Hand-over after the visit to the appliance chain

The customer sells household machines under its own label in some 300 shops. It wants a window cleaning robot for people with tall panes, balcony glazing and windows that cannot be reached safely from outside. The robot holds itself to the glass by suction, wets the glass itself, wipes it and finds its own way. It sits in the middle of the price range. The chain reopens the price every year and charges us for returns, so its repair desk must be able to open the robot with a screwdriver and change any unit that wears out.

What they ask for:
- 50,000 a year.
- On the glass, no more than 330 x 160 x 95 mm, so that it fits narrow panes and passes behind window bars.
- No more than 1.25 kg with the tank empty.
- 2,800 Pa of suction.
- Supply from their standard adapter, 24 V and 72 W, through a round cord 3 mm thick.
- If the mains fail, it must stay on an upright pane for 20 minutes.
- Their safety rope is 4 mm thick. After a fall of 1 m it pulls on the robot with 450 N, and the fastening must hold.
- At least 60 ml of water, refilled by the user.
- Cloths that come off by hand, without tools, for washing.
- Panes with and without frames. It must not run off a bare edge.
- Air up to 40 °C, with wet glass and street dust.
- A hand remote that works from either side of the pane, and spoken warnings.

On our side we have the moulding shop with its own toolroom, a press shop, turning and milling, and an assembly hall with test benches. Regular suppliers cover castings, springs, rubber, textiles, sintered parts, gears, circuit boards, motors, cells, plating and packaging.

# The design

**What the pane asks for**

I size for the heaviest robot the brief allows: 1.25 kg plus about 70 g of water, or 13 N. Nothing but friction holds that up, so suction, grip and drive torque have to be settled together.

**Two turning pads instead of tracks**

A tracked body would need two drives just to move. Its tracks would run on the film of water that the robot has just sprayed, and the cloth would only be dragged along. Two round pads use the same two motors for walking and wiping. One pad grips while the body swings about it, the other spins and wipes, and then they change roles.

The brief has room for pads of almost 160 mm. Drag torque grows with the cube of the diameter, because area and radius both grow, so 160 mm needs 1.4 times the torque of 143 mm. The two drives would then draw about 44 W, and with 31.5 W for the fan the adapter is overrun. I take 143 mm pads on centres 148 mm apart. That leaves 5 mm between them and makes the robot 291 mm long.

Each pad seals over a circle of roughly 112 mm. At 2,800 Pa the two give 2 x π/4 x 0.112² x 2,800 = 55 N, and 13 N of weight then needs a friction of 0.24 at rest. While one pad spins, the other holds the weight alone and needs at least 0.47, which has to be tested on wet glass. Tipping is no threat. Even with all the weight at the top face it is 13 N x 82 mm = 1.1 N m, against 55 N x 67 mm = 3.7 N m.

**One fan for both pads**

Two small fans would each need the same tip speed to reach the pressure, which means a second motor and a second balanced impeller. I use one fan in the middle and a flat duct, about 5 mm deep, to a vent over each wheel. The price is that a leak at one pad weakens both.

The impeller is 68 mm across with nine backward-curved blades. At 18,300 rpm its tips run at π x 0.068 x 305 = 65 m/s. It is moulded in glass-filled nylon round a turned brass hub, because it has to run true on a 3.175 mm shaft, and a shroud is welded on. Vanes on its back draw cooling air through the vented motor. The exhaust leaves downward, through slots at the waist.

**Turning the wheels**

With one pad gripping, the weight hangs 74 mm from its axis: 13 N x 0.074 m = 0.96 N m. The spinning pad needs 27.5 N x 0.7 x 0.055 m = 1.06 N m at a high friction of 0.7. It is to be spun so that its reaction lifts the body and relieves the gripping pad.

I first consider an upright motor on a spur train. From the duct cover at 27 mm, some 14 mm of gears and 43 mm of motor with terminals reach 84 mm. That fits the brief once it is roofed over, but it leaves no level for a circuit board above the drive, and the train runs backward easily. So the motor lies flat beside the gears and drives through a worm. One start on 32 teeth, then 12 on 48, gives 128:1. With an estimated efficiency of 55%, 15 mN m at the motor gives 15 x 128 x 0.55 = 1.06 N m at the wheel. At the driver's limit of 1 A, 23 mN m gives 1.6 N m. The worm's lead angle is 7°, too near the friction angle to trust alone, so on mains power the driver is also to short a stopped motor.

At 1.6 N m the worm is pushed along its axis with about 32 N. A small ball bearing on its tip takes this both ways, and the motor's steel plate floats in its slot, so the motor carries no thrust. The worm is turned brass. The middle gear is acetal, with its worm wheel hobbed on the finished bore so that the two run true. The output gear is moulded nylon. The 8 mm output shaft runs in two bearings, one below the gear and one above, 18 mm apart.

The shaft drives the wheel by two flats. At 1.6 N m their edges press with about 46 MPa (triangular pressure on half of each flat, over 7.3 mm of length), which ABS would not stand. The wheel is therefore moulded round a sintered steel hexagon, 12 mm across flats, which spreads the load.

**Cloths and water**

The cloth is a microfibre bonnet with an elastic hem, stretched over a ring. Five catches hold the ring to the wheel. Pointed teeth, 30 on the ring and 50 on the wheel, carry the torque and find each other at any angle. A silicone lip between the turning wheel and the base keeps the vacuum in.

A pump would need its own motor, hoses and valve. An ultrasonic disc of 10 mm and 1.5 W needs only a wick and a driver on the board. The tank is two welded ABS mouldings between the fan and the flank. It fills from below through a neck with a silicone plug and breathes through a membrane on its roof.

**Staying up, and being caught**

On the battery the wheels stop and the fan is held to 17 W. For 20 minutes that takes 5.7 Wh of the 7.4 Wh in a 14.8 V, 500 mAh pack. I estimate 1,850 Pa and 36 N in that state, so the full 13 N needs a friction of 0.36.

The rope goes through a 4.5 mm eye in a wall 4.3 mm thick at the end of the base. It is knotted in a 13 mm pocket that opens downward and is reached with the pad off. Ribs tie the pocket to two screw posts.

**Mouldings, leads and repair**

At 50,000 a year steel moulds pay, so the structure is ABS with walls of mostly 1.8 to 2.2 mm. Only the base is a blend of polycarbonate and ABS, because the rope pulls on it. The duct cover carries both gear cases in one moulding, which fixes the lower bearings, pins and duct to each other. The base takes side pins for the nozzle and the rope's eye. The shell takes a slide on each flank for a ribbed grip. Gaskets are die-cut foam.

The main board lies over one drive, with all its plugs entered from above. No lead crosses a turning joint. The shell's three leads lie in loops, so it can be laid beside the base while still plugged in.

Assembly goes upward from the base: duct cover, gears and motors, lids, fan, tank, battery, board, shell, then wheels and pads from below. For repair, the pads pull off and expose the six shell screws, with the wheels still on. The board comes off with four screws, and after it the fan, balanced as one unit, with four more. The battery stands on foam tape that sticks to the base only. Ribs 5.5 mm high hold it sideways with 0.3 mm of play on each side; at 2.8 mm they would end under its rounded edges and leave 2 mm. The shell keeps it down, so with the shell off it is unplugged and lifted out.

**Check against the brief**

- Size: met, 291 x 143 x 82 mm against 330 x 160 x 95 mm.
- Mass: the pieces add up to about 1.11 kg, which is over my first budget of 1.0 kg. Inside 1.25 kg, to be weighed.
- Suction: to be tested. At 18,000 rpm I estimate 2,720 Pa, which is 3% short. The fan motor is therefore one that holds at least 18,300 rpm under load. That gives 2,720 x (18.3/18)² = 2,811 Pa and takes 30 x (18.3/18)³ = 31.5 W. That clears the need by less than 1%, so the suction has still to be measured. If the estimate is for the usual air at 20 °C, thinner air at 40 °C gives only 2,811 x 293/313 = 2,631 Pa, 6% short. The fan then needs about 18,900 rpm or a larger impeller, and the adapter's sum has to be redone with it.
- Adapter: to be tested. Rated load takes about 70.5 W (wheels 33, fan 31.5, spray, charging and logic 6). With both drives at their current limit it would be 48 + 31.5 + 6 = 85.5 W, so the controller reads their currents and slows the wheels to keep the two within 72 - 31.5 - 6 = 34.5 W. A leaking pad can load the fan further, up to its own limit of 2.4 A x 14.8 V = 35.5 W, so the controller reads that current too and takes the excess off the wheels' share, down to 72 - 35.5 - 6 = 30.5 W. The 3 mm cord is held by a bushing in the shell.
- 20 minutes without mains: to be tested. On paper the fan takes 77% of a fresh pack, and an aged one holds less. The main board therefore carries a charge gauge for the pack, as voltage alone doesn't show its age, and the controller refuses to start once the reading, less the gauge's error, is under 20 minutes. That error has still to be measured, on aged packs that have seldom been emptied.
- Rope: to be tested. I estimate 29 MPa in the plastic round the pocket. ABS yields at about 40 MPa, which is not a wide margin, so the base is moulded in a blend of polycarbonate and ABS, which yields at about 55 MPa.
- Water: met, about 70 ml against 60 ml. How well the mist wets the glass is to be tested.
- Cloths off by hand: to be tested. I expect a pull of 35 N.
- Frames and bare edges: to be tested. At a frame the gyroscope feels the swing stop. Optical sensors watch only the flanks. An edge ahead of a pad shows as a fall in suction while the cloth's rim, about 22 mm wide, passes over it.
- 40 °C: to be tested. A 2 mm hole in each gear case draws cooling air through the wheel motor, and I still expect about 82 °C at the acetal gear, in a case of ABS that softens not far above that. The creep of its bearing seats at that heat has to be worked out before release. If they loosen, duct cover and gear lids need the base's blend.
- Wet glass and dust: to be tested. The fan motor's cooling air comes in unfiltered through slots in the floor. They need a filter, which isn't in the model yet.
- Remote: to be tested. One receiver looks out through the cover and one through the pane.
- Spoken warnings: to be tested, from a 28 mm speaker under the cover.
- Repair with a screwdriver: met for the fan and the battery. A drive's lid also has to be pulled off its bearing and pin. For the drives it is therefore not shown until that force is known, and the lid may need notches to prise it up by.
- Price at 50,000 a year: not costed.

Round pads leave the corners. In a square frame the wiped area stops 71.5 x √2 − 67.5 = 34 mm short of the corner. That is the price of the simpler drive, and the chain has still to be asked whether it will take it.

The controller's program is still to be written, so the robot can't yet find its own way. The release waits for that program, above all for its stop at a bare edge, its limit on the adapter's load and its check on the battery.

design.py (build123d, millimetres) builds the pieces and their assembly, and ends with product, the parts list, where each made piece names the folder of its shop programs. Its other words: bodies: what moves as one, the first standing still; joins: how the copies of a body hold; joints: a tree, each at 0 in the pose drawn; holds_by: the pair that keeps a setting, or hand, or load; stops: copies that meet at the end of a range; couples: gears, screws, belts and cables; cables: drawn only; order: each copy with the way it comes from, and how far; show: about six seconds of the product at work; stands: false if it is held, hung or bolted down; mounted: what a wall, door or bench holds; carries: the load of its use; yearly: how many are made in a year; spec: the ratings, loads, sizes and flows of such a product; drives: what moves each axis. Part 1 of 3:

FILE: design.py
"""Twin-pad window cleaning robot with one ultrasonic spray. The glass lies at z = 0, the button end at +x."""
import functools
import math

from build123d import *


# ---------------------------------------------------------------- outside
WHEEL_X = 74  # each wheel's axis from the middle
PAD_R = 71.5
END_X, END_R, WAIST = 73.5, 68, 61.5  # plan at the seam: centres and radius of the ends, half width in the middle
FOOT, SEAM, TOP = 18.5, 33.5, 82  # heights of the skirt's lower edge, the seam and the cover
SKIRT_DRAFT, BAND_DRAFT = 2, 0.7
NECK_X, NECK_R = 64.3, 38.4  # the oval neck where the bezel sits
NECK_Z, NECK_FALL = 77.2, 1  # that seat's height in the middle, and its fall toward the button in degrees
# The shoulder, ring by ring: offset from the neck, share of the way out to the band, height at the ends, height at the flanks.
SHOULDER = [(2.5, 1, 54, 54), (0, 1, 57.8, 56.8), (-3.5, 1, 61, 59.5), (-1, 0.72, 65.2, 61.3), (0, 0.48, 68.2, 62.2), (3, 0.14, 70.8, 63.2),
            (3, 0.02, 72.2, 65), (1.6, 0, 74, 68.5), (0.6, 0, 77, 74), (-0.3, 0, 81, 81)]
GRIP_L, GRIP_TOP, GRIP_CORNER, GRIP_DEEP = 93, 74.6, 5, 0.8  # recess in each flank
RIBS, RIB_PITCH, RIB_W, RIB_TOP, RIB_L = 19, 4.5, 1.4, 73, 7
COVER_X, COVER_L, COVER_W = -6.3, 186.6, 71.6
BEZEL_LAND, BEZEL_EDGE = 1.4, 0.8
GRILLE_PITCH, GRILLE_HOLE = 5, 1.5
BUTTON_X, BUTTON_D, BUTTON_SUNK = 58.6, 17.8, 0.1  # it stays off when the robot lies on its back
WELL_X, WELL_D, WELL_LIP, CORD_D = -122.6, 10, 0.8, 3
NOZZLE_X, NOZZLE_Z, NOZZLE_MOUTH, NOZZLE_THROAT = 49, 27, 11.6, 4.4
ROPE_Z, ROPE_HOLE, ROPE_WALL = 27, 4.5, 4.4  # eye for the 4 mm safety rope in the end of the skirt
KNOT_L, KNOT_W, KNOT_CORNER = 13, 13, 3  # pocket behind the eye, open from below: with the pad off, the rope is pushed in and knotted there
# The cloth's outside, from the glass up to its hem: radius, height.
PAD_EDGE = [(67.5, 0), (PAD_R, 4), (70.6, 8), (66, 14), (58, 17)]

# ---------------------------------------------------------------- mouldings and screws
WALL, SKIN, DRAFT = 1.8, 2.2, 1  # inner walls, outer walls, usual draft
TONGUE, TONGUE_H, GAP = 1, 2, 0.2  # lap of base and shell, and the play between mouldings
SCREW, PILOT, CLEAR, BOSS = 2.9, 2.3, 3.2, 6.2  # tapping screw, its pilot, clearance hole and boss
SMALL, SMALL_PILOT, SMALL_CLEAR, SMALL_BOSS = 2.2, 1.7, 2.5, 4.8  # the same under the cover
FLOOR = FOOT + WALL
POST_TOP, POST_D = 50, 10.6  # hollow posts that take the shell's screws
POSTS = [(126, 22), (126, -22), (-126, 22), (-126, -22), (24, 52.3), (-24, -52.3)]
DECK, DECK_T = 73, 2  # the shell's roof under the bezel
WELL_FLOOR, WELL_T = 60, 1.6
COVER_T, TRAY_T = 1.5, 1.4  # the cover, and the bezel's floor under it
PANE_D, PANE_T = 10, 1  # the cover is thinned over the remote's receiver, so that infrared shines through
BEZEL_SCREWS = [(x, side * y) for x, y in ((-80, 20), (0, 28), (74, 22)) for side in (1, -1)]  # driven from inside the shell
BEZEL_FOOT = DECK - 0.5  # its bosses stand in recesses of the deck
BEZEL_GATE, GATE_ROOM = (0, BEZEL_SCREWS[2][1] + (SMALL_BOSS + SMALL_PILOT) / 4), 0.6  # on a boss's end, over a pocket that takes its vestige
LEAD_WINDOW = (36, 13)  # reach and half width of the deck's opening for the leads
CUP_D, CUP_SEAT = 9.6, 30  # cups that sit over the base's posts

# ---------------------------------------------------------------- air
VENT_R, DUCT_R, DUCT_HALF, DUCT_WALL = 19.5, 24, 18, 1.6  # opening over each wheel; the duct's wall, to its middle
NOSE_X, NOSE_HALF, TAP = 114, 6.5, (108, 0)  # blind end of the duct, with the pressure tap
PLATE = 27  # top of the duct cover
GASKET_T, GASKET_W, SQUEEZE = 1.5, 3.6, 0.5
DUCT_SCREWS = [(side * x, side * y) for x, y in ((105, -21), (114.5, 32)) for side in (1, -1)]
FAN_LUGS, LUG_OUT = (-35, 55, 141, 236), 6  # angles of the fan's screws, and how far they stand from its chamber
VOLUTE_R, VOLUTE_STEP, VOLUTE_TURN = 39.5, 1.75, 110  # two half circles that widen toward the outlet
OUTLET_X, OUTLET_W, OUTLET_Y0, OUTLET_Y1 = -7, 20, 44.5, 55.5
INLET = (-12, -28)  # slots in the floor for the air that cools the fan motor
FAN_TOP, FAN_SEAT, COLLAR_H = 37.5, 2, 10
IMPELLER_R, EYE_R, BLADES, BLADE_T, BLADE_SWEEP = 34, 13, 9, 1.3, 65
SHROUD_Z, SHROUD_T, BLADE_SUNK, DISC_Z, DISC_T = 27.7, 1.4, 0.5, 32, 1.2
SHROUD_LAND = 1.2  # the blades run out to the rim, and their grooves in the shroud stop this far short of it
VANE_R0, VANE_R1, VANE_H = 17, 26, 1.6  # vanes on the disc's back draw 0.5 l/s through the motor, and are clipped to balance the fan
FAN_D, FAN_L, FAN_SHAFT, FAN_SHAFT_L, FAN_BOSS, FAN_HOLES = 35.8, 35, 3.175, 9.5, 13, 12.5  # can motor of the 500 series
INSERT_D, INSERT_L, INSERT_GROOVE, INSERT_BORE = 6, 6.5, (5, 1.3), FAN_SHAFT - 0.025  # knurled brass hub, reamed for a press fit

# ---------------------------------------------------------------- wheel drive, about the wheel's axis
SPUR_M, PINION_Z, GEAR_Z, SHIFT, BACKLASH = 1, 12, 48, 0.35, 0.2
WORM_M, WORM_WHEEL_Z, WORM_PITCH_D, WORM_BACKLASH = 0.8, 32, 6.4, 0.1  # one start, right-handed
WORM_LEAD = math.pi * WORM_M
HELIX = math.degrees(math.atan(WORM_M / WORM_PITCH_D))
MIDDLE = (18, 24)  # axis of the middle gear, 30 from the wheel's
MESH = math.degrees(math.atan2(MIDDLE[1], MIDDLE[0]))
MOTOR_Y = MIDDLE[1] + (WORM_M * WORM_WHEEL_Z + WORM_PITCH_D) / 2
MOTOR_X, SPLIT = 1, 41.5  # the motor's face, and the height of its axis, where the gear case opens
MOTOR_D, MOTOR_L, MOTOR_SHAFT, MOTOR_SHAFT_L, MOTOR_BOSS, MOTOR_HOLES = 27.7, 37.8, 2.3, 16.4, 10, 8  # can motor 385
WORM_AT, WORM_HUB_D, WORM_BORE, WORM_REAMED = 6.5, 4.2, 2.28, 10.5  # the worm's hub, from the motor's face, and its bore
WORM_HUB, WORM_END, WORM_NECK, WORM_L = 4.5, 16, 19.5, 24  # ends of its hub, thread, neck and tip
TIP_BEARING_D, TIP_BEARING_W, TIP_JOURNAL = 7, 3, 3  # a 683-ZZ on the worm's tip takes the thrust both ways
E_CLIP_D, E_CLIP_T, E_GROOVE_D, E_GROOVE_W = 4.5, 0.5, 1.9, 0.55  # DIN 6799 - 1.9 behind it
MOUNT_T, MOUNT_R = 1.52, 13  # steel plate on the motor's face; it floats along the axis, so that the motor takes no thrust
GEAR_Z0, GEAR_W, PINION_Z0, PINION_W, WORM_WHEEL_W = 30.8, 7, 30.5, 8, 6
PIN_D, PIN_L, PIN_Z, MIDDLE_BORE = 4, 24, 24, 4.1
CASE_R, MOTOR_ROOM, WORM_ROOM, HUMP_X, LID_ROOM = 26.2, 14.2, 6.2, 6.2, 4  # room in the gear case
LID_TOP = SPLIT + LID_ROOM + WALL
BLEED, BLEED_D = (9, 12), 2  # by this hole in the case's floor the duct draws cooling air through the motor and past the worm
LID_SCREWS = [(-29.5, 17), (-19, -22.6), (27.7, -10.1), (14, 49.5)]
BEARING_D, BEARING_W, JOURNAL, BEARINGS = 16, 5, 8, (22, 40)  # two 688-2RS, and the heights of their lower faces
SHAFT_Z, SHAFT_TOP, COLLAR_D, GEAR_SEAT = 9.7, 45, 10, 28.5
SHAFT_D = JOURNAL - 0.02  # slides into the bearings
WHEEL_FLATS, WHEEL_FLATS_L, GEAR_FLATS = 6, 10.5, 8.4
SHAFT_FLATS = WHEEL_FLATS - 0.08  # they slide into the hub as it is sintered

# ---------------------------------------------------------------- wheel, ring and pad
CLOTH, HEM_R, ELASTIC_D = 3, 54, 2
LEDGE, LEDGE_R = CLOTH + 2.3, 45  # the ring's floor and its opening
WHEEL_R, WHEEL_TOP, WHEEL_RIM, GROOVE_R, SEAL_R = 47, 12, 13.2, 46.1, 21  # the barbs catch in the groove over the rim
SPOKES, SPOKE_T, WEB_HOLE, WEB_HOLE_R = 5, 1.6, 8.6, 14.2  # ribs under the wheel's web, and the air holes between them
HUB_D, HUB_LIP, HEXAGON, HEXAGON_L, HEXAGON_FLOOR = 17.6, 1.4, 12, 10.5, 2  # the wheel is moulded round a steel hub
RING_R, RING_WALL, RING_TOP, RING_RIBS = 50, 1.9, 15.4, 20  # the wheel's brim bears and seals on this unbroken wall
BRIM_T = 1.6
TEETH, TOOTH_W, TOOTH_H, TOOTH_POINT = 50, 2.7, 2.9, 1.7  # pointed crown teeth on ring and wheel find each other at any angle
CLIP_W, CLIP_T, BARB = 8, 1, 0.55  # each arm bends by its barb, which is 1% of strain
STUDS, STUD_R, STUD_H = 40, 60, 1  # they bite into the cloth and turn it

# ---------------------------------------------------------------- spray
TANK_Z, TANK_TOP, TANK_WALL = 20.5, 56, 1.5
TANK_X0, TANK_X1, TANK_Y0, TANK_Y1, TANK_R, TANK_FAN = 5, 112, -56, -32.2, 63.8, 43.2  # holds 70 ml
TANK_SCREWS = [(-1, -50), (118, -39)]
FELT_X0, FELT_X1, FELT_Y, FELT_W, FELT_T, FELT_HOLE = 26, 106, -45, 10, 4, 3  # leads water to the wick from either end
FELT_PEGS = [(FELT_X0 + 8, FELT_Y), (FELT_X1 - 8, FELT_Y)]
FILLER, FILLER_D, TETHER = (14.5, -48.6), 6.4, (0, -38)
BREATHER, BREATHER_D, MEMBRANE_D, MEMBRANE_T = (84, -46), 2.5, 10, 0.3  # a hole in the tank's roof, under a membrane that passes air but no water
NOZZLE_Y, SEAT_D, SEAT_SPIGOT, DISC_D, WICK_D = -60.2, 13, 6.6, 10, 4  # inner face of the nozzle's boss

# ---------------------------------------------------------------- electrics
BOARD_Z, BOARD_T = 52, 1.6
BOARD_X0, BOARD_X1, BOARD_Y0, BOARD_Y1, BOARD_NOTCH = 14, 119.5, -31, 23.5, 22
BOARD_SCREWS = [(22, -25.5), (33.5, 10), (115, -12), (115, 13)]  # two on the fan housing, two on the duct cover
KEY_Z, KEY_X0, KEY_X1, KEY_W, KEY_SCREWS = 73.6, 38, 90, 24, [(49, 8), (72, -8)]  # button board
# Sockets on the main board: place, turn, ways, pitch
SOCKETS = {"supply": ((26.5, 19), -90, 2, 2.5), "battery": ((43, 19), 0, 3, 2.5), "wheel B": ((54, 19.5), 0, 2, 2), "edge B": ((64, 19.5), 0, 3, 2),
           "wheel A": ((33, -27), 180, 2, 2), "edge A": ((43, -27), 180, 3, 2), "spray": ((53, -27), 180, 2, 2),
           "fan": ((46.5, -9), 0, 2, 2.5), "speaker": ((28.5, -9), 90, 2, 2), "keys": ((88, 0), 90, 6, 2), "remote": ((78, 6.5), 0, 3, 2)}
KEY_SOCKET, RECEIVER = (41.5, 0), (81, 0)  # on the button board
SWITCH_H, STROKE = 4.3, 0.25
SPEAKER_D, SPEAKER_Z = 28, 79.9
BATTERY, CELL_D, BATTERY_L, TAPE_T = (-70, 44.8), 14.5, 52, 1  # four 14500 cells
BATTERY_Z = FLOOR + TAPE_T
EYES, EYE_SIZE = [(12, 52), (-12, -52)], (6, 9, 7)  # edge sensors
LOW_RECEIVER, LOW_RECEIVER_SIZE = (0, 35), (6, 7, 3.5)  # looks through the pane from between the pads, for the remote indoors

BASE = (Align.CENTER, Align.CENTER, Align.MIN)


# ================================================================ shapes that several pieces use
def lean(height, angle=DRAFT):
    return abs(height) * math.tan(math.radians(angle))


def polar(r, angle):
    return r * math.cos(math.radians(angle)), r * math.sin(math.radians(angle))


def both_ends(points):
    """Points given about the wheel's axis, for the button end and, half a turn round, for the cord end."""
    return [(side * (WHEEL_X + x), side * y) for side in (1, -1) for x, y in points]


def drafted(outline, z0, z1, angle=DRAFT):
    """The outline at z0, drawn to z1 and narrowing on the way."""
    with BuildPart() as prism:
        for face in (Pos(0, 0, z0) * outline).faces():
            extrude(face if face.normal_at().Z * (z1 - z0) > 0 else -face, abs(z1 - z0), taper=angle)
    return prism.part


def pegs(points, d, z0, z1, angle=DRAFT):
    """A round peg at each point, d across at z0 and narrowing toward z1."""
    with BuildPart() as row:
        with Locations(*[Location((x, y, z0), (0 if z1 > z0 else 180, 0, 0)) for x, y in points]):
            if angle:
                Cone(d / 2, d / 2 - lean(z1 - z0, angle), abs(z1 - z0), align=BASE)
            else:
                Cylinder(d / 2, abs(z1 - z0), align=BASE)
    return row.part


def oblong(x0, x1, y0, y1, r=0):
    with BuildSketch() as outline:
        with Locations(((x0 + x1) / 2, (y0 + y1) / 2)):
            RectangleRounded(x1 - x0, y1 - y0, r) if r else Rectangle(x1 - x0, y1 - y0)
    return outline.sketch


def oval(length, width, x=0):
    with BuildSketch() as outline:
        with Locations((x, 0)):
            SlotOverall(length, width)
    return outline.sketch


def section(points, plane=Plane.XZ):
    with BuildSketch(plane) as outline:
        with BuildLine():
            Polyline(*points, close=True)
        make_face()
    return outline.sketch


def corner(outline, x, y):
    return outline.vertices().sort_by_distance((x, y, 0))[0]


def cups(points, z0):
    """Outside and hollow of the cups that locate a piece on the base's posts and take its screws."""
    return pegs(points, CUP_D, z0, CUP_SEAT + WALL), pegs(points, BOSS + 0.3 - 2 * lean(z0 - FLOOR), z0, CUP_SEAT) + pegs(points, CLEAR, CUP_SEAT, CUP_SEAT + WALL, 0)


def gasket(outline):
    """A foam band along an outline, which is a function of how far it is grown."""
    with BuildPart() as band:
        extrude(outline(GASKET_W / 2), GASKET_T)
        extrude(outline(-GASKET_W / 2), GASKET_T, mode=Mode.SUBTRACT)
    return band.part


# ================================================================ outside
WAIST_R = (END_X**2 + WAIST**2 - END_R**2) / (2 * (END_R - WAIST))
WAIST_ANGLE = math.degrees(math.atan2(END_X, WAIST + WAIST_R))


def plan(inset=0):
    """Two round ends and the hollow arcs of the waist."""
    r = END_R - inset
    x, y = polar(r, 90 + WAIST_ANGLE)
    x += END_X
    with BuildSketch() as outline:
        with BuildLine():
            for side in (1, -1):
                ThreePointArc((side * x, -side * y), (side * (END_X + r), 0), (side * x, side * y))
                ThreePointArc((side * x, side * y), (0, side * (WAIST - inset)), (-side * x, side * y))
        make_face()
    return outline.sketch


def half_width(x):
    if abs(x) < WAIST_R * math.sin(math.radians(WAIST_ANGLE)):
        return WAIST + WAIST_R - math.sqrt(WAIST_R**2 - x * x)
    return math.sqrt(END_R**2 - (abs(x) - END_X) ** 2)


@functools.cache
def shoulder(inset=0):
    """The shell's crown from the band up to the neck: high along the middle, low at the flanks."""
    quarter = [(Vector(END_X, 0) + Vector(polar(END_R, a)), Vector(NECK_X, 0) + Vector(polar(NECK_R, a))) for a in range(0, 90, 10)]
    quarter += [(Vector(END_X * k / 8, half_width(END_X * k / 8)), Vector(NECK_X * k / 8, NECK_R)) for k in range(8, -1, -1)]
    half = quarter + [(Vector(-p.X, p.Y), Vector(-q.X, q.Y)) for p, q in quarter[-2::-1]]
    stations = half + [(Vector(p.X, -p.Y), Vector(q.X, -q.Y)) for p, q in half[-2:0:-1]]
    rings = [[] for _ in SHOULDER]
    for band, neck in stations:
        endness = (max(abs(band.X) - GRIP_L / 2, 0) / (END_X + END_R - GRIP_L / 2)) ** 1.4
        line = [Vector(out + share * (band - neck).length, flank + (end - flank) * endness) for out, share, end, flank in SHOULDER]
        for k, point in enumerate(line):
            way = ((point - line[k - 1]).normalized() + (line[k + 1] - point).normalized()).normalized() if 0 < k < len(line) - 1 else None
            point = point + (Vector(-way.Y, way.X) * inset if way else Vector(-inset * (1 if k else 1.2), 0))
            rings[k].append(neck + (band - neck).normalized() * point.X + Vector(0, 0, point.Y))
    return Solid.make_loft([Wire(Edge.make_spline(ring, periodic=True, parameters=list(range(len(ring) + 1)))) for ring in rings])


def crowned(inset, z0):
    """The upright band from z0, closed by the shoulder."""
    with BuildPart() as body:
        add(shoulder(inset))
        extrude(Pos(0, 0, z0) * oblong(-160, 160, -90, 90), SHOULDER[0][2] - z0)
        add(drafted(plan(inset - lean(SEAM - z0, BAND_DRAFT)), z0, TOP, BAND_DRAFT), mode=Mode.INTERSECT)
    return body.part


NECK_SEAT = Plane.XY.offset(NECK_Z).rotated((0, NECK_FALL, 0))


def grip_outline():
    with BuildSketch(Plane.XZ) as outline:
        with Locations((0, GRIP_TOP)):
            Rectangle(GRIP_L, GRIP_TOP - SHOULDER[0][2] - 1, align=(Align.CENTER, Align.MAX))
        fillet(outline.vertices().group_by(Axis.Y)[-1], GRIP_CORNER)
    return outline.sketch


def grips():
    """What the two flank recesses take away; the ribs stay."""
    with BuildPart() as recess:
        extrude(grip_outline(), END_R + 4, both=True)
        with BuildSketch(Plane.XZ):
            with Locations((0, RIB_TOP - RIB_L / 2)), GridLocations(RIB_PITCH, 0, RIBS, 1):
                SlotOverall(RIB_L, RIB_W, rotation=90)
        extrude(amount=END_R + 4, both=True, mode=Mode.SUBTRACT)
        add(shoulder(GRIP_DEEP), mode=Mode.SUBTRACT)
    return recess.part


def cord_hole():
    with BuildSketch() as hole:  # for the strain relief: 6.4 with flats 5.8 apart
        with Locations((WELL_X, 0)):
            Circle(3.2)
            Rectangle(7, 5.8, mode=Mode.INTERSECT)
    return hole.sketch


@functools.cache
def make_shell():
    rim = oval(2 * (NECK_X + NECK_R - SKIN) + 1, 2 * (NECK_R - SKIN) + 1)
    with BuildPart() as room:
        add(crowned(SKIN, SEAM - 1))
        split(bisect_by=Plane.XY.offset(DECK - DECK_T), keep=Keep.BOTTOM)
        add(pegs(POSTS, BOSS, POST_TOP, DECK, -0.5), mode=Mode.SUBTRACT)
        add(pegs(KEY_SCREWS, SMALL_BOSS, DECK - 7, DECK, -DRAFT), mode=Mode.SUBTRACT)
        for x in (BATTERY[0] - 12, BATTERY[0] + 12):  # ribs that keep the battery down
            add(drafted(oblong(x - 0.8, x + 0.8, BATTERY[1] - 6, BATTERY[1] + 6, 0.5), DECK - 8, BATTERY_Z + 2 * CELL_D + 0.2, 0.7), mode=Mode.SUBTRACT)
        add(pegs([(WELL_X, 0)], WELL_D + 2 * WELL_T - 0.2, WELL_FLOOR - WELL_T, DECK, -DRAFT), mode=Mode.SUBTRACT)
    with BuildPart() as shell:
        add(crowned(0, SEAM))
        split(bisect_by=NECK_SEAT, keep=Keep.BOTTOM)
        add(grips(), mode=Mode.SUBTRACT)
        add(room.part, mode=Mode.SUBTRACT)
        add(drafted(rim, TOP, DECK), mode=Mode.SUBTRACT)
        extrude(Pos(0, 0, SEAM) * plan(SKIN - TONGUE - GAP), TONGUE_H + 2 * GAP, mode=Mode.SUBTRACT)
        add(pegs(KEY_SCREWS, SMALL_BOSS, DECK, KEY_Z, 0))
        add(pegs([(WELL_X, 0)], WELL_D, DECK, WELL_FLOOR), mode=Mode.SUBTRACT)
        fillet([edge for edge in shell.edges(Select.LAST) if edge.bounding_box().min.Z > WELL_FLOOR + 1], WELL_LIP)
        extrude(Pos(0, 0, WELL_FLOOR) * cord_hole(), -WELL_T, mode=Mode.SUBTRACT)
        add(pegs([(0, 0)], FAN_D + 6, DECK, DECK - DECK_T, 0), mode=Mode.SUBTRACT)  # the fan motor's end stands through the deck
        extrude(Pos(0, 0, DECK) * oblong(0, LEAD_WINDOW[0], -LEAD_WINDOW[1], LEAD_WINDOW[1], 3), -DECK_T, mode=Mode.SUBTRACT)
        for posts, deep in ((POSTS[:4], 12), (POSTS[4:], 9.5)):
            add(pegs(posts, PILOT + 0.1, POST_TOP, POST_TOP + deep, 0.5), mode=Mode.SUBTRACT)
        add(pegs(KEY_SCREWS, SMALL_PILOT, KEY_Z, DECK - 5.7, 0), mode=Mode.SUBTRACT)
        add(pegs(BEZEL_SCREWS, SMALL_BOSS + 2 * GAP, BEZEL_FOOT, DECK, -20), mode=Mode.SUBTRACT)
        add(pegs(BEZEL_SCREWS, SMALL_CLEAR + GAP, DECK - DECK_T, DECK, 0), mode=Mode.SUBTRACT)
        add(pegs([BEZEL_GATE], 2.4, BEZEL_FOOT - GATE_ROOM, DECK, 0), mode=Mode.SUBTRACT)
    return shell.part


TRAY = TOP - COVER_T  # the bezel's floor
FLANGE_D, FLANGE_T = BUTTON_D + 3, 1
FLOAT = 0.3  # the button rests on its switch with this much to spare at each end of the stroke
BUTTON_Z = TRAY - FLOAT - FLANGE_T
SHELF = BUTTON_Z - STROKE - FLOAT  # takes a hard push off the switch


@functools.cache
def make_bezel():
    foot = oval(2 * (NECK_X + NECK_R), 2 * NECK_R)
    with BuildPart() as bezel:
        top = Pos(0, 0, TOP) * oval(COVER_L + 2 * BEZEL_LAND, COVER_W + 2 * BEZEL_LAND, COVER_X)
        loft([NECK_SEAT * foot, NECK_SEAT.offset(BEZEL_EDGE) * foot, top], ruled=True)
        inside = COVER_W - 0.6
        loft([Pos(0, 0, DECK + 2) * oval(2 * (NECK_X + NECK_R) - 5, inside + 1), Pos(0, 0, TRAY - TRAY_T) * oval(COVER_L, inside, COVER_X + 0.6)], mode=Mode.SUBTRACT)
        extrude(Pos(0, 0, TRAY) * oval(COVER_L + 2 * GAP, COVER_W + 2 * GAP, COVER_X), COVER_T, mode=Mode.SUBTRACT)
        add(pegs(BEZEL_SCREWS, SMALL_BOSS, BEZEL_FOOT, TRAY - TRAY_T, -DRAFT))
        add(pegs(BEZEL_SCREWS, SMALL_PILOT, BEZEL_FOOT, TRAY - TRAY_T, 0), mode=Mode.SUBTRACT)
        add(pegs([(BUTTON_X, 0)], FLANGE_D + 3.2, TRAY - TRAY_T, SHELF - 1.2, 0))
        add(pegs([(BUTTON_X, 0)], FLANGE_D + 0.6, TRAY, SHELF, 0), mode=Mode.SUBTRACT)
        add(pegs([(BUTTON_X, 0)], BUTTON_D - 2, TRAY, DECK, 0), mode=Mode.SUBTRACT)
        add(pegs([(0, 0)], SPEAKER_D + 6, TRAY, DECK, 0), mode=Mode.SUBTRACT)
        add(pegs([RECEIVER], 11, TRAY, DECK, 0), mode=Mode.SUBTRACT)  # window for the remote's receiver
    return bezel.part


def grille():
    """Nineteen holes in a hexagon."""
    return [(GRILLE_PITCH * (i + j / 2), GRILLE_PITCH * j * math.sqrt(3) / 2) for i in range(-2, 3) for j in range(-2, 3) if abs(i + j) <= 2]


def make_cover():
    with BuildPart() as cover:
        extrude(Pos(0, 0, TRAY) * oval(COVER_L, COVER_W, COVER_X), COVER_T)
        chamfer(cover.edges().group_by(Axis.Z)[-1], 0.2)
        add(pegs([(0, 0)], SPEAKER_D + 2.8, TRAY, SPEAKER_Z - 1.2, 0))  # seat of the speaker
        add(pegs([(0, 0)], SPEAKER_D + 0.3, SPEAKER_Z, DECK, 0), mode=Mode.SUBTRACT)
        add(pegs([(0, 0)], SPEAKER_D - 4, TRAY, DECK, 0), mode=Mode.SUBTRACT)
        add(pegs(grille(), GRILLE_HOLE, TRAY, TOP, 0), mode=Mode.SUBTRACT)
        add(pegs([(BUTTON_X, 0)], BUTTON_D + 0.4, TRAY, TOP, 0), mode=Mode.SUBTRACT)
        add(pegs([RECEIVER], PANE_D + 2, TRAY, TOP - PANE_T, 60), mode=Mode.SUBTRACT)
    return cover.part


def make_button():
    """Its flange's underside lies at z = 0. The lamps shine through the power symbol, which is lasered out of the paint and left off here"""
    high = TOP - BUTTON_SUNK - BUTTON_Z
    with BuildPart() as button:
        Cylinder(BUTTON_D / 2, high, align=BASE)
        fillet(button.edges().group_by(Axis.Z)[-1], 0.5)
        Cylinder(FLANGE_D / 2, FLANGE_T, align=BASE)
        Cylinder(BUTTON_D / 2 - 1.2, high - 1.5, align=BASE, mode=Mode.SUBTRACT)
        add(pegs([(0, 0)], 2.6, KEY_Z + BOARD_T + SWITCH_H - BUTTON_Z, high - 1, 0))  # stem onto the switch
    return button.part


def duct(grow=0):
    """The duct's plan: a chamber over each wheel, joined under the fan."""
    with BuildSketch() as outline:
        with GridLocations(2 * WHEEL_X, 0, 2, 1):
            Circle(DUCT_R + grow)
        Rectangle(2 * WHEEL_X, 2 * (DUCT_HALF + grow))
        SlotOverall(2 * (NOSE_X + grow), 2 * (NOSE_HALF + grow))
        fillet([v for v in outline.vertices() if abs(math.hypot(abs(v.X) - WHEEL_X, v.Y) - DUCT_R - grow) < 0.01 and abs(v.Y) > 1], 4 - grow)
    return outline.sketch


def on_volute(angle, out):
    """The place that stands so far outside the fan's chamber."""
    half = -1 if 0 < angle - VOLUTE_TURN < 180 else 1
    return tuple(Vector(polar(half * VOLUTE_STEP, VOLUTE_TURN)) + Vector(polar(VOLUTE_R + half * VOLUTE_STEP + out, angle)))[:2]


FAN_SCREWS = [on_volute(angle, LUG_OUT) for angle in FAN_LUGS]


def air_slots():
    with BuildSketch() as slots:
        with Locations(INLET, (OUTLET_X, (OUTLET_Y0 + OUTLET_Y1) / 2)), GridLocations(4.2, 0, 5, 1):
            SlotOverall(OUTLET_Y1 - OUTLET_Y0, 2.8, rotation=90)
    return slots.sketch


ROPE_X = -END_X - END_R + ROPE_WALL  # inner face of the rope's eye
NOZZLE_AXIS = Plane((NOZZLE_X, NOZZLE_Y, NOZZLE_Z), x_dir=(1, 0, 0), z_dir=(0, -1, 0))
ROPE_AXIS = Plane((ROPE_X, 0, ROPE_Z), x_dir=(0, 1, 0), z_dir=(-1, 0, 0))


def nozzle_recess(reach=10):
    """The funnel that the spray leaves by, drawn out to a reach from its boss."""
    deep, mouth = NOZZLE_Y + half_width(NOZZLE_X), NOZZLE_MOUTH / 2
    with BuildPart() as recess:
        revolve(section([(0, -0.5), (NOZZLE_THROAT / 2, -0.5), (NOZZLE_THROAT / 2, 1), (mouth, deep - 0.6), (mouth + 0.1, deep + 3), (mouth + 0.1, reach), (0, reach)]), Axis.Z)
    return NOZZLE_AXIS * recess.part


def rope_eye(reach=8):
    """Its mouth is flared, so that it doesn't chafe the rope."""
    r = ROPE_HOLE / 2
    with BuildPart() as eye:
        revolve(section([(0, -0.5), (r, -0.5), (r + 0.06, ROPE_WALL - 0.9), (r + 0.9, ROPE_WALL), (r + 0.9, reach), (0, reach)]), Axis.Z)
    return ROPE_AXIS * eye.part


def knot_pocket():
    return drafted(oblong(ROPE_X, ROPE_X + KNOT_L, -KNOT_W / 2, KNOT_W / 2, KNOT_CORNER), FOOT, SEAM)


@functools.cache
def make_base():
    screws = DUCT_SCREWS + FAN_SCREWS + TANK_SCREWS
    x, y = BATTERY
    with BuildPart() as fittings:
        add(drafted(duct(DUCT_WALL / 2 + 0.05), FLOOR, PLATE - WALL - GASKET_T + SQUEEZE))
        add(drafted(duct(-DUCT_WALL / 2 + 0.05), PLATE - WALL, FLOOR), mode=Mode.SUBTRACT)
        add(drafted(oblong(OUTLET_X - OUTLET_W / 2 - 1.6, OUTLET_X + OUTLET_W / 2 + 1.6, OUTLET_Y0 - 1.8, WAIST - 1, 1), FLOOR, PLATE - WALL - 0.2))  # exhaust chimney
        add(drafted(oblong(OUTLET_X - OUTLET_W / 2 - 0.2, OUTLET_X + OUTLET_W / 2 + 0.2, OUTLET_Y0 - 0.4, WAIST + 1, 0.5), PLATE, FLOOR), mode=Mode.SUBTRACT)
        add(pegs(screws, BOSS, FLOOR, CUP_SEAT))
        add(pegs(FAN_SCREWS, BOSS + 1.8, FLOOR, PLATE - WALL))  # shoulders under the duct cover
        for side in (1, -1):  # the battery's cradle
            add(drafted(oblong(x + side * (BATTERY_L / 2 + 1.2) - 0.8, x + side * (BATTERY_L / 2 + 1.2) + 0.8, y - 8, y + 8, 0.5), FLOOR, FLOOR + 10))
            add(drafted(oblong(x - 16, x + 16, y + side * (CELL_D + 0.4) - 0.7, y + side * (CELL_D + 0.4) + 0.7, 0.5), FLOOR, FLOOR + 5.5))
        for places, (length, width, _), high in ((EYES, EYE_SIZE, 2.8), ([LOW_RECEIVER], LOW_RECEIVER_SIZE, 1.2)):
            with Locations(*[(*at, FLOOR) for at in places]):
                Box(length + 2.7, width + 2.7, high, align=BASE)
                Box(length + 0.3, width + 0.3, high, align=BASE, mode=Mode.SUBTRACT)
        add(drafted(oblong(NOZZLE_X - 6.8, NOZZLE_X + 6.8, -END_R - 2, NOZZLE_Y + lean(NOZZLE_Z - FLOOR), 0.5), FLOOR, SEAM))
        post_x, post_y = POSTS[2]
        add(drafted(oblong(post_x - WALL / 2, post_x + WALL / 2, -post_y, post_y), FLOOR, SEAM))  # ties the knot's pocket to both posts
    with BuildPart() as room:
        add(drafted(plan(SKIN), SEAM, FLOOR, SKIRT_DRAFT))
        add(fittings.part, mode=Mode.SUBTRACT)
    with BuildPart() as base:
        add(drafted(plan(), SEAM, FOOT, SKIRT_DRAFT))
        fillet(base.edges().group_by(Axis.Z)[0], 1)
        add(room.part, mode=Mode.SUBTRACT)
        add(drafted(plan(SKIN - TONGUE), SEAM, SEAM + TONGUE_H, 3) - drafted(plan(SKIN), SEAM, SEAM + TONGUE_H, 0))
        around = oblong(ROPE_X - KNOT_L, ROPE_X + KNOT_L + WALL, -KNOT_W / 2 - WALL, KNOT_W / 2 + WALL, KNOT_CORNER + WALL)
        add(drafted(around, FLOOR, SEAM + TONGUE_H) & drafted(plan(SKIN - 0.5), SEAM + TONGUE_H, FLOOR, 0))
        add(knot_pocket(), mode=Mode.SUBTRACT)
        add(pegs(POSTS, POST_D, FLOOR, POST_TOP))
        add(pegs(POSTS, POST_D - 3.1, FOOT, POST_TOP - WALL), mode=Mode.SUBTRACT)
        add(pegs(POSTS, CLEAR, POST_TOP - WALL, POST_TOP, 0), mode=Mode.SUBTRACT)
        add(pegs(screws, PILOT + 0.1, CUP_SEAT, FLOOR, 0.5), mode=Mode.SUBTRACT)
        with BuildSketch(Plane.XY.offset(FOOT)):  # openings in the floor
            with GridLocations(2 * WHEEL_X, 0, 2, 1):
                Circle(VENT_R)
            add(air_slots())
            with Locations(*EYES):
                RectangleRounded(EYE_SIZE[0] - 2, EYE_SIZE[1] - 1.6, 1)
            with Locations(LOW_RECEIVER):
                Circle(LOW_RECEIVER_SIZE[0] / 2 - 0.5)
            with Locations(FILLER):
                Circle(FILLER_D / 2 + TANK_WALL + 0.2)
            with Locations(TETHER):
                Circle(1.6)
        extrude(amount=WALL, mode=Mode.SUBTRACT)
        add(nozzle_recess(), mode=Mode.SUBTRACT)
        add(rope_eye(), mode=Mode.SUBTRACT)
    return base.part


def pad_edge(inset=0):
    """Points of the cloth's rounded edge, from the glass to the hem."""
    (r0, z0), (r1, z1), (r2, z2), (r3, z3), (r4, z4) = PAD_EDGE
    return [(r0, z0 + inset), (r1 - inset, z1), (r2 - 0.93 * inset, z2 - 0.37 * inset), (r3 - 0.6 * inset, z3 - 0.8 * inset), (r4, z4 - inset)]


def make_pad():
    with BuildPart() as pad:
        with BuildSketch(Plane.XZ):
            with BuildLine():
                for inset in (0, CLOTH):
                    points = pad_edge(inset)
                    Line((0, inset), points[0])
                    JernArc(points[0], (1, 0), PAD_R - points[0][0] - inset, 90)
                    Spline(points[1], *points[3:], tangents=((0, 1), (-1, 0)))
                    Line(points[-1], (HEM_R + inset, points[-1][1]))
                Line((0, 0), (0, CLOTH))
                JernArc((HEM_R + CLOTH, points[-1][1]), (-1, 0), CLOTH, -90)  # the hem's edge, which the elastic draws in
            make_face()
        revolve(axis=Axis.Z)
    return pad.part


# ================================================================ wheel
def ring_envelope():
    """All that the cloth wraps."""
    points = pad_edge(CLOTH)
    with BuildPart() as body:
        with BuildSketch(Plane.XZ):
            with BuildLine():
                JernArc(points[0], (1, 0), PAD_R - points[0][0] - CLOTH, 90)
                Spline(points[1], *points[3:], tangents=((0, 1), (-1, 0)))
                Polyline(points[-1], (0, points[-1][1]), (0, CLOTH), points[0])
            make_face()
        revolve(axis=Axis.Z)
    return body.part


CLIP_R, CLIP_TOP, CATCH = WHEEL_R + 0.2, RING_TOP - 0.3, WHEEL_RIM + BARB - 0.25  # the arms' inner faces, their tops, and the barbs' tips
CLIP_NOTCH = oblong(LEDGE_R - 1, CLIP_R + 0.05, -CLIP_W / 2 - 0.3, CLIP_W / 2 + 0.3)  # under each barb; it opens into the vacuum only
WEB = WHEEL_TOP - WALL  # underside of the wheel's web


def ring_clip():
    """The barb's 45 degree ramp lies on the wheel's rim: the ring goes on with 20 N and pulls off, for washing, with 35 N."""
    r, tip = CLIP_R, WHEEL_R - BARB
    with BuildPart() as clip:
        arm = [(r, LEDGE), (r - 0.1, CATCH - BARB - 0.1), (tip, CATCH), (tip, CATCH + 0.35), (r, CLIP_TOP), (r + CLIP_T - 0.15, CLIP_TOP), (r + CLIP_T, LEDGE)]
        extrude(section(arm), CLIP_W, both=True)
        add(drafted(oblong(r - 3, r + 4, -CLIP_W / 2, CLIP_W / 2), LEDGE, CLIP_TOP), mode=Mode.INTERSECT)
    return clip.part


def crown_tooth(root, way):
    """It stands up from the ring (way 1) or hangs from the wheel (-1). The straight flanks drive, with 0.3 degrees of play."""
    shoulder, point, half = root + way * TOOTH_H, root + way * (TOOTH_H + TOOTH_POINT), TOOTH_W / 2
    with BuildPart() as tooth:
        extrude(section([(-half, root), (half, root), (half, shoulder), (0, point), (-half, shoulder)], Plane.YZ.offset(LEDGE_R)), WHEEL_R - LEDGE_R, dir=(1, 0, 0))
        add(drafted(oblong(LEDGE_R + 0.05, WHEEL_R - 0.15, -TOOTH_W, TOOTH_W), root, point, 0.7), mode=Mode.INTERSECT)
    return tooth.part


def make_pad_ring():
    pitch, outside = 360 / TEETH, RING_R + RING_WALL
    with BuildPart() as ring:
        Cylinder(PAD_R, LEDGE, align=BASE)
        with PolarLocations(0, RING_RIBS, 180 / RING_RIBS):  # ribs that shape the cloth
            add(drafted(oblong(RING_R + 0.8, PAD_R, -0.7, 0.7), LEDGE, RING_TOP, 0.7))
        add(ring_envelope(), mode=Mode.INTERSECT)
        revolve(section([(RING_R, LEDGE), (RING_R + 0.15, RING_TOP - 0.3), (RING_R + 0.45, RING_TOP), (outside - 0.2, RING_TOP), (outside, LEDGE)]), Axis.Z)
        Cylinder(LEDGE_R, LEDGE, align=BASE, mode=Mode.SUBTRACT)
        with PolarLocations(0, SPOKES):
            add(extrude(CLIP_NOTCH, LEDGE, mode=Mode.PRIVATE), mode=Mode.SUBTRACT)
            add(ring_clip())
        slope = section([(WHEEL_R, LEDGE), (WHEEL_R, WEB), (RING_R + 0.5, CLIP_TOP), (RING_R + 0.5, LEDGE)])
        guide = extrude(slope, 1, both=True, mode=Mode.PRIVATE) & drafted(oblong(WHEEL_R + 0.1, outside, -0.7, 0.7), LEDGE, RING_TOP, 0.7)
        with PolarLocations(0, SPOKES, 180 / SPOKES):  # sloped ribs between the clips lead the wheel to the middle
            add(guide)
        for first in (2, 6):  # three teeth on either side of each rib
            with PolarLocations(0, SPOKES, first * pitch), PolarLocations(0, 3, 0, 3 * pitch):
                add(crown_tooth(LEDGE, 1))
        add(pegs([polar(STUD_R, 360 * k / STUDS) for k in range(STUDS)], 2, CLOTH, CLOTH - STUD_H, 24))
    return ring.part


def double_d(d, flats):
    with BuildSketch() as outline:
        Circle(d / 2)
        Rectangle(d + 1, flats, mode=Mode.INTERSECT)
    return outline.sketch


def socket(d, flats, z0, z1, play=0.04):
    """A hole for a shaft with two flats: it fits at z0 and opens by the least draft toward z1."""
    wider = play + 2 * lean(z1 - z0, 0.6)
    return drafted(double_d(d + wider, flats + wider), z1, z0, 0.6)


HUB_Z = SHAFT_Z - HEXAGON_FLOOR
HUB_TOP, WHEEL_LOW = HUB_Z + HEXAGON_L, WEB - TOOTH_H - TOOTH_POINT
HUB_PLAY, HUB_HOLE, HUB_MOUTH = 0.06, 3.4, JOURNAL + 0.3


def hub_socket():
    """For the shaft's two flats, with a lead-in. The hub's lower face lies at z = 0."""
    with BuildPart() as room:
        extrude(Pos(0, 0, HEXAGON_FLOOR) * double_d(JOURNAL + HUB_PLAY, WHEEL_FLATS + HUB_PLAY), HEXAGON_L - HEXAGON_FLOOR)
        add(pegs([(0, 0)], HUB_MOUTH, HEXAGON_L, HEXAGON_L - 1.2, 45))
    return room.part


def make_wheel_hub(hollow=True):
    """Sintered. Its hexagon spreads the torque into the wheel, at 6 MPa, and the screw clamps its floor to the shaft's end."""
    with BuildPart() as hub:
        with BuildSketch() as outline:
            RegularPolygon(HEXAGON / 2, 6, major_radius=False)
            fillet(outline.vertices(), 1)
        extrude(amount=HEXAGON_L)
        if hollow:
            add(hub_socket(), mode=Mode.SUBTRACT)
            Cylinder(HUB_HOLE / 2, HEXAGON_FLOOR, align=BASE, mode=Mode.SUBTRACT)
    return hub.part


def make_wheel():
    """An unbroken web carries the torque from hub to rim, at under 5 MPa between the air holes."""
    top, low, collar, nose, brim = WHEEL_TOP, WHEEL_LOW, FOOT - 1, BEARINGS[0] - GAP, RING_R + RING_WALL - 0.1
    hub, inside = HUB_D / 2, GROOVE_R - BRIM_T
    with BuildPart() as wheel:
        with BuildSketch(Plane.XZ) as outline:
            add(section([(0, low), (hub - 0.1, low), (hub, WEB), (WHEEL_R - 0.05, WEB), (WHEEL_R, WHEEL_RIM - 0.3), (WHEEL_R - 0.3, WHEEL_RIM), (GROOVE_R, WHEEL_RIM + 0.05), (GROOVE_R, RING_TOP - 0.15),
                         (RING_R, RING_TOP), (brim, RING_TOP), (brim - 0.1, RING_TOP + BRIM_T), (inside + 0.1, RING_TOP + BRIM_T), (inside, top),
                         (SEAL_R, top), (SEAL_R - 0.1, collar - 0.4), (SEAL_R - 0.5, collar), (SEAL_R - 1.65, collar), (SEAL_R - WALL, top),
                         (hub, top), (hub - 0.15, HUB_TOP + HUB_LIP), (0, HUB_TOP + HUB_LIP)], Plane.XY))
            fillet([corner(outline, hub, WEB), corner(outline, hub, top), corner(outline, inside, top)], 0.8)
        revolve(axis=Axis.Z)
        add(pegs([(0, 0)], 10.7, HUB_TOP + HUB_LIP, nose))  # keeps the lower bearing's inner ring on the shaft
        with PolarLocations(0, SPOKES):
            add(drafted(oblong(hub - 1, LEDGE_R - 1.5, -SPOKE_T / 2, SPOKE_T / 2), WEB, low))
        with PolarLocations(0, TEETH, 180 / TEETH):
            add(crown_tooth(WEB, -1))
        add(pegs([polar(WEB_HOLE_R, 360 * (k + 0.5) / SPOKES) for k in range(SPOKES)], WEB_HOLE, WEB, top, 0), mode=Mode.SUBTRACT)
        add(Pos(0, 0, HUB_Z) * make_wheel_hub(False), mode=Mode.SUBTRACT)
        add(pegs([(0, 0)], 7, HUB_Z, low, -DRAFT), mode=Mode.SUBTRACT)  # room for the screw's head
        r = HUB_MOUTH / 2
        revolve(section([(0, HUB_TOP), (r, HUB_TOP), (r + 0.05, nose - 0.3), (r + 0.3, nose), (0, nose)]), Axis.Z, mode=Mode.SUBTRACT)
    return wheel.part


SEAL_LIP = (29.4, FOOT + 0.05)  # drawn free: the base bends it down by 0.6


def make_wheel_seal():
    """A V-ring; the air outside presses its lip on the base."""
    bore, z, (r, high) = SEAL_R - 0.5, WHEEL_TOP, SEAL_LIP
    with BuildPart() as seal:
        revolve(section([(bore, z), (bore + 4, z), (r, high), (r - 0.7, high + 0.55), (bore + 3.8, z + 1.5), (bore + 2.7, z + 1.5), (bore + 2.5, z + 4), (bore, z + 4)]), Axis.Z)
    return seal.part


# ================================================================ wheel drive
def gear_outline(module, teeth, shift=0, thin=BACKLASH / 2):
    """Involute teeth of 20 degrees, the first on +x."""
    pitch, angle = module * teeth / 2, math.radians(20)
    base, root, tip = pitch * math.cos(angle), pitch + module * (shift - 1.25), pitch + module * (shift + 1)
    roll = lambda r: math.tan(a := math.acos(base / r)) - a
    half = lambda r: math.degrees((module * (math.pi / 2 + 2 * shift * math.tan(angle)) - thin) / (2 * pitch) + roll(pitch) - roll(max(r, base)))
    radii = (max(root, base), (max(root, base) + tip) / 2 - 0.1 * module, tip)
    with BuildSketch() as tooth:
        with BuildLine():
            flanks = [ThreePointArc(*(polar(r, side * half(r)) for r in radii)) for side in (-1, 1)]
            Line(flanks[0] @ 1, flanks[1] @ 1)
            Polyline(flanks[0] @ 0, polar(root - 0.3, -half(root)), polar(root - 0.3, half(root)), flanks[1] @ 0)
        make_face()
    with BuildSketch() as outline:
        Circle(root)
        with PolarLocations(0, teeth):
            add(tooth.sketch)
    return outline.sketch


def make_output_gear():
    middle, rim = GEAR_Z0 + GEAR_W / 2, SPUR_M * GEAR_Z / 2 - 3.8
    with BuildPart() as gear:
        extrude(Pos(0, 0, GEAR_Z0) * gear_outline(SPUR_M, GEAR_Z, -SHIFT), GEAR_W)
        with BuildSketch() as pockets:
            Circle(rim)
            with PolarLocations(0, 3):
                Rectangle(2 * rim + 2, 1.4, mode=Mode.SUBTRACT)
        for side, end in ((1, BEARINGS[1] - 0.2), (-1, GEAR_SEAT)):
            extrude(Pos(0, 0, middle + side) * pockets.sketch, side * GEAR_W, mode=Mode.SUBTRACT)
            add(pegs([(0, 0)], COLLAR_D + 3.8, middle + side, end))
        for end in (GEAR_SEAT, BEARINGS[1]):
            add(socket(COLLAR_D, GEAR_FLATS, middle, end), mode=Mode.SUBTRACT)
        chamfer(gear.faces().sort_by(Axis.Z)[0].inner_wires()[0].edges(), 0.3)
    return gear.part


WORM_WHEEL_R = WORM_M * (WORM_WHEEL_Z / 2 + 1)
WORM_WHEEL_Z0 = PINION_Z0 + PINION_W


def make_middle_gear(cut=True):
    """A moulded pinion under the worm's wheel. The slanted teeth and the bore are cut after moulding."""
    twist = math.degrees(WORM_WHEEL_W * math.tan(math.radians(HELIX)) / (WORM_M * WORM_WHEEL_Z / 2))
    with BuildPart() as gear:
        extrude(Pos(0, 0, PINION_Z0) * gear_outline(SPUR_M, PINION_Z, SHIFT), PINION_W)
        if cut:
            teeth = Pos(0, 0, WORM_WHEEL_Z0) * Rot(0, 0, -twist / 2) * gear_outline(WORM_M, WORM_WHEEL_Z, thin=WORM_BACKLASH / 2)
            add(Solid.extrude_linear_with_rotation(teeth.face(), (0, 0, WORM_WHEEL_Z0), (0, 0, WORM_WHEEL_W), twist))
        else:
            add(pegs([(0, 0)], 2 * WORM_WHEEL_R + 0.06, WORM_WHEEL_Z0 + WORM_WHEEL_W, WORM_WHEEL_Z0, 0.6))
        z0, z1 = WORM_WHEEL_Z0 + 1.8, WORM_WHEEL_Z0 + WORM_WHEEL_W
        revolve(section([(4, z1), (4.15, z0), (WORM_WHEEL_R - 3.65, z0), (WORM_WHEEL_R - 3.5, z1)]), Axis.Z, mode=Mode.SUBTRACT)
        if cut:
            bore = MIDDLE_BORE / 2
            revolve(section([(0, PINION_Z0), (bore + 0.3, PINION_Z0), (bore, PINION_Z0 + 0.3), (bore, z1), (0, z1)]), Axis.Z, mode=Mode.SUBTRACT)
        else:
            add(pegs([(0, 0)], MIDDLE_BORE - 0.4, PINION_Z0, z1 - WALL, 0.6), mode=Mode.SUBTRACT)  # the cap over it takes the gate, and is drilled out
    return gear.part


WORM_TIP, WORM_ROOT = WORM_PITCH_D / 2 + WORM_M, WORM_PITCH_D / 2 - 1.25 * WORM_M


def worm_gap(r):
    """Width of the worm's groove at a radius."""
    return WORM_LEAD / 2 + WORM_BACKLASH / 2 + 2 * (r - WORM_PITCH_D / 2) * math.tan(math.radians(20))


TIP_D, E_GROOVE_AT, WORM_DRILL = TIP_JOURNAL - 0.01, WORM_NECK + TIP_BEARING_W, 2.1  # the tip slides into its bearing


def make_worm():
    """Its hub's end lies at z = 0."""
    turns, out = math.ceil((WORM_END - WORM_HUB) / WORM_LEAD) + 2, WORM_TIP + 0.2
    with BuildPart() as groove:
        profile = section([(WORM_ROOT, -worm_gap(WORM_ROOT) / 2), (out, -worm_gap(out) / 2), (out, worm_gap(out) / 2), (WORM_ROOT, worm_gap(WORM_ROOT) / 2)])
        sweep(profile, Edge.make_helix(WORM_LEAD, WORM_LEAD, WORM_PITCH_D / 2), is_frenet=True)
    with BuildPart() as worm:
        bore, hub, tip, clip, drilled = WORM_BORE / 2, WORM_HUB_D / 2, TIP_D / 2, E_GROOVE_D / 2, WORM_REAMED + 0.5
        revolve(section([(bore + 0.3, 0), (hub, 0), (hub, WORM_HUB), (WORM_TIP - 0.8, WORM_HUB), (WORM_TIP, WORM_HUB + 0.8), (WORM_TIP, WORM_END), (hub, WORM_END), (hub, WORM_NECK), (tip, WORM_NECK),
                         (tip, E_GROOVE_AT), (clip, E_GROOVE_AT), (clip, E_GROOVE_AT + E_GROOVE_W), (tip, E_GROOVE_AT + E_GROOVE_W), (tip, WORM_L - 0.3), (tip - 0.3, WORM_L), (0, WORM_L),
                         (0, drilled + 0.3 * WORM_DRILL), (WORM_DRILL / 2, drilled), (bore, WORM_REAMED), (bore, 0.3)]), Axis.Z)
        for k in range(turns):
            add(Pos(0, 0, WORM_END - k * WORM_LEAD) * groove.part, mode=Mode.SUBTRACT)
    return worm.part


SHAFT_L, SHAFT_THREAD, SHAFT_DRILLED = SHAFT_TOP - SHAFT_Z, 9, 11  # M3 for the wheel's screw

def make_output_shaft():
    """Its lower end lies at z = 0."""
    r, collar, low, high = SHAFT_D / 2, COLLAR_D / 2, BEARINGS[0] + BEARING_W - SHAFT_Z, BEARINGS[1] - SHAFT_Z
    with BuildPart() as shaft:
        revolve(section([(0, 0), (r - 0.4, 0), (r, 0.4), (r, low), (collar, low), (collar, high), (r, high), (r, SHAFT_L - 0.4), (r - 0.4, SHAFT_L), (0, SHAFT_L)]), Axis.Z)
        for flats, z0, z1 in ((SHAFT_FLATS, 0, WHEEL_FLATS_L), (GEAR_FLATS, GEAR_SEAT - SHAFT_Z, high)):
            with Locations((0, flats / 2 + 1, z0), (0, -flats / 2 - 1, z0)):
                Box(COLLAR_D, 2, z1 - z0, align=BASE, mode=Mode.SUBTRACT)
        revolve(section([(0, 0), (1.5, 0), (1.5, SHAFT_THREAD), (1.25, SHAFT_THREAD), (1.25, SHAFT_DRILLED), (0, SHAFT_DRILLED + 0.75)]), Axis.Z, mode=Mode.SUBTRACT)
    return shaft.part


MOUNT_FOOT, MOUNT_CORNER, MOUNT_HOLE = SPLIT - PLATE, 1.5, 2.8


def make_motor_plate():
    with BuildPart() as plate:
        with BuildSketch() as outline:
            Circle(MOUNT_R)
            Rectangle(2 * MOUNT_R, MOUNT_FOOT, align=(Align.CENTER, Align.MAX))
            fillet(outline.vertices().group_by(Axis.Y)[0], MOUNT_CORNER)
            Circle(MOTOR_BOSS / 2 + 0.05, mode=Mode.SUBTRACT)
            with GridLocations(2 * MOTOR_HOLES, 0, 2, 1):
                Circle(MOUNT_HOLE / 2, mode=Mode.SUBTRACT)
            add(motor_vents(MOTOR_D), mode=Mode.SUBTRACT)
        extrude(amount=MOUNT_T)
    return plate.part


CASE_END = MIDDLE[0] + WORM_WHEEL_R + 1


def gear_case(grow=0):
    """Plan of the room round gears, worm and motor."""
    with BuildSketch() as outline:
        with BuildLine():
            FilletPolyline((CASE_R, 0), (CASE_R, 4), (CASE_END, 17), (CASE_END, MOTOR_Y + WORM_ROOM), (HUMP_X, MOTOR_Y + WORM_ROOM), (HUMP_X, MOTOR_Y + MOTOR_ROOM),
                           (-CASE_R, MOTOR_Y + MOTOR_ROOM), (-CASE_R, 0), radius=[8, 8, 5, 3, 1, 1])
            ThreePointArc((-CASE_R, 0), (0, -CASE_R), (CASE_R, 0))
        make_face()
        if grow:
            offset(amount=grow)
    return outline.sketch


MOTOR_AXIS = Plane((0, MOTOR_Y, SPLIT), x_dir=(0, 1, 0), z_dir=(1, 0, 0))
CRADLE_R, CASE_DRAFT, LID_BOSS, SPIGOT = MOTOR_D / 2 + 0.05, 0.7, 6.8, 4.4


def about_motor(points):
    """A body of revolution about the wheel motor's axis, from (radius, place along it)."""
    with BuildPart() as body:
        revolve(section([(0, points[0][1]), *points, (0, points[-1][1])]), Axis.Z)
    return MOTOR_AXIS * body.part


TIP_X = MOTOR_X + WORM_AT + WORM_NECK  # the tip bearing's near face
TIP_SEAT = (TIP_X - 0.05, TIP_X + TIP_BEARING_W + 0.05)


def tip_block(inset=0):
    """Plan of the block in the case's corner that holds the worm's bearing."""
    with BuildSketch() as outline:
        add(oblong(TIP_X - 2 + inset, CASE_END + 3, MOTOR_Y - TIP_BEARING_D / 2 - 1.7 + inset, MOTOR_Y + WORM_ROOM + 3))
        with Locations(MIDDLE):
            Circle(WORM_WHEEL_R + 0.5 + inset, mode=Mode.SUBTRACT)
        add(gear_case(0 if inset else 0.5), mode=Mode.INTERSECT)
    return outline.sketch


def tip_seat():
    """The bearing lies between two shoulders, which touch its outer ring only."""
    (x0, x1), r, bore = TIP_SEAT, TIP_BEARING_D / 2, E_CLIP_D / 2 + 0.5
    return about_motor([(bore, TIP_X - 3), (bore, x0), (r, x0), (r, x1), (bore, x1), (bore, CASE_END - 0.4)])


@functools.cache
def gear_box():
    """The lower half of one gear case, as it stands on the duct cover."""
    with BuildPart() as box:
        add(drafted(gear_case(WALL + lean(SPLIT - PLATE, CASE_DRAFT)), PLATE, SPLIT, CASE_DRAFT))
        add(pegs(LID_SCREWS, LID_BOSS + 0.3, PLATE, SPLIT, CASE_DRAFT))
        add(drafted(gear_case(), SPLIT, PLATE, CASE_DRAFT), mode=Mode.SUBTRACT)
        add(pegs(LID_SCREWS, SPIGOT, SPLIT, SPLIT + 1.2, 0))
        add(pegs(LID_SCREWS, PILOT + 0.15, SPLIT + 1.2, PLATE + 1, 0.5), mode=Mode.SUBTRACT)
        # the motor's plate drops between two ribs, one of which leans as the teeth do
        rib = [(MOTOR_X - 2.3, PLATE), (MOTOR_X - GAP, PLATE), (MOTOR_X - GAP - lean(7, HELIX), PLATE + 7), (MOTOR_X - 2.2, PLATE + 7)]
        extrude(section(rib, Plane.XZ.offset(-CASE_R)), -2 * MOTOR_ROOM, mode=Mode.ADD)
        add(drafted(oblong(MOTOR_X + MOUNT_T + GAP, MOTOR_X + MOUNT_T + 2, CASE_R + 1, MOTOR_Y + 4), PLATE, PLATE + 7, CASE_DRAFT))
        add(about_motor([(CRADLE_R, -MOTOR_L), (CRADLE_R, MOTOR_X)]), mode=Mode.SUBTRACT)
        add(pegs([MIDDLE], PIN_D + 3.2, PLATE, PINION_Z0 - 0.1))
        add(drafted(tip_block(), PLATE, SPLIT, CASE_DRAFT))
        add(tip_seat(), mode=Mode.SUBTRACT)
        r, x = TIP_BEARING_D / 2, TIP_SEAT[0]  # the near shoulder leans likewise
        slant = extrude(section([(x, SPLIT - r), (x + 1, SPLIT - r), (x + 1, SPLIT), (x - lean(r, HELIX), SPLIT)], Plane.XZ.offset(-MOTOR_Y)), r, both=True, mode=Mode.PRIVATE)
        add(slant & about_motor([(r, x - 1), (r, x + 1)]), mode=Mode.SUBTRACT)
    return box.part


def volute(grow=0):
    """Plan of the fan's chamber and its outlet."""
    x0, x1 = OUTLET_X - OUTLET_W / 2, OUTLET_X + OUTLET_W / 2
    with BuildSketch() as outline:
        with BuildLine():
            for start in (VOLUTE_TURN - 180, VOLUTE_TURN):
                half = -1 if start == VOLUTE_TURN else 1
                CenterArc(polar(half * VOLUTE_STEP, VOLUTE_TURN), VOLUTE_R + half * VOLUTE_STEP, start, 180)
            Line(polar(VOLUTE_R - 2 * VOLUTE_STEP, VOLUTE_TURN), polar(VOLUTE_R + 2 * VOLUTE_STEP, VOLUTE_TURN))
        make_face()
        add(oblong(x0, x1, 0, OUTLET_Y1, 2))
        fillet([corner(outline, x0, VOLUTE_R - 8), corner(outline, x1, VOLUTE_R + 3)], 3.2)
        if grow:
            offset(amount=grow)
    return outline.sketch


def bearing_seats(points, shoulder, mouth):
    """A long lead-in, then eight crush ribs, which take up the scatter of a moulded seat."""
    land, room = shoulder + math.copysign(2.9, mouth - shoulder), BEARING_D + 0.3
    with BuildPart() as seats:
        with BuildSketch(Plane.XY.offset(shoulder)):
            with Locations(*points):
                Circle(room / 2)
                with PolarLocations(BEARING_D / 2 - 0.04 + 1.5, 8):
                    Circle(1.5, mode=Mode.SUBTRACT)
        extrude(amount=land - shoulder)
        add(pegs(points, BEARING_D - 0.2, land - (land - shoulder) / 5, land, -19))
        add(pegs(points, room, land, mouth, -4))
    return seats.part


def tip_hollow():
    """Cores the bearing's block out from below."""
    return drafted(tip_block(WALL), PLATE - WALL, SPLIT - TIP_BEARING_D / 2 - WALL, CASE_DRAFT)


EYE_RING = EYE_R + 1.2  # outside of the impeller's inlet ring
BOARD_POSTS = BOARD_SCREWS[2:]
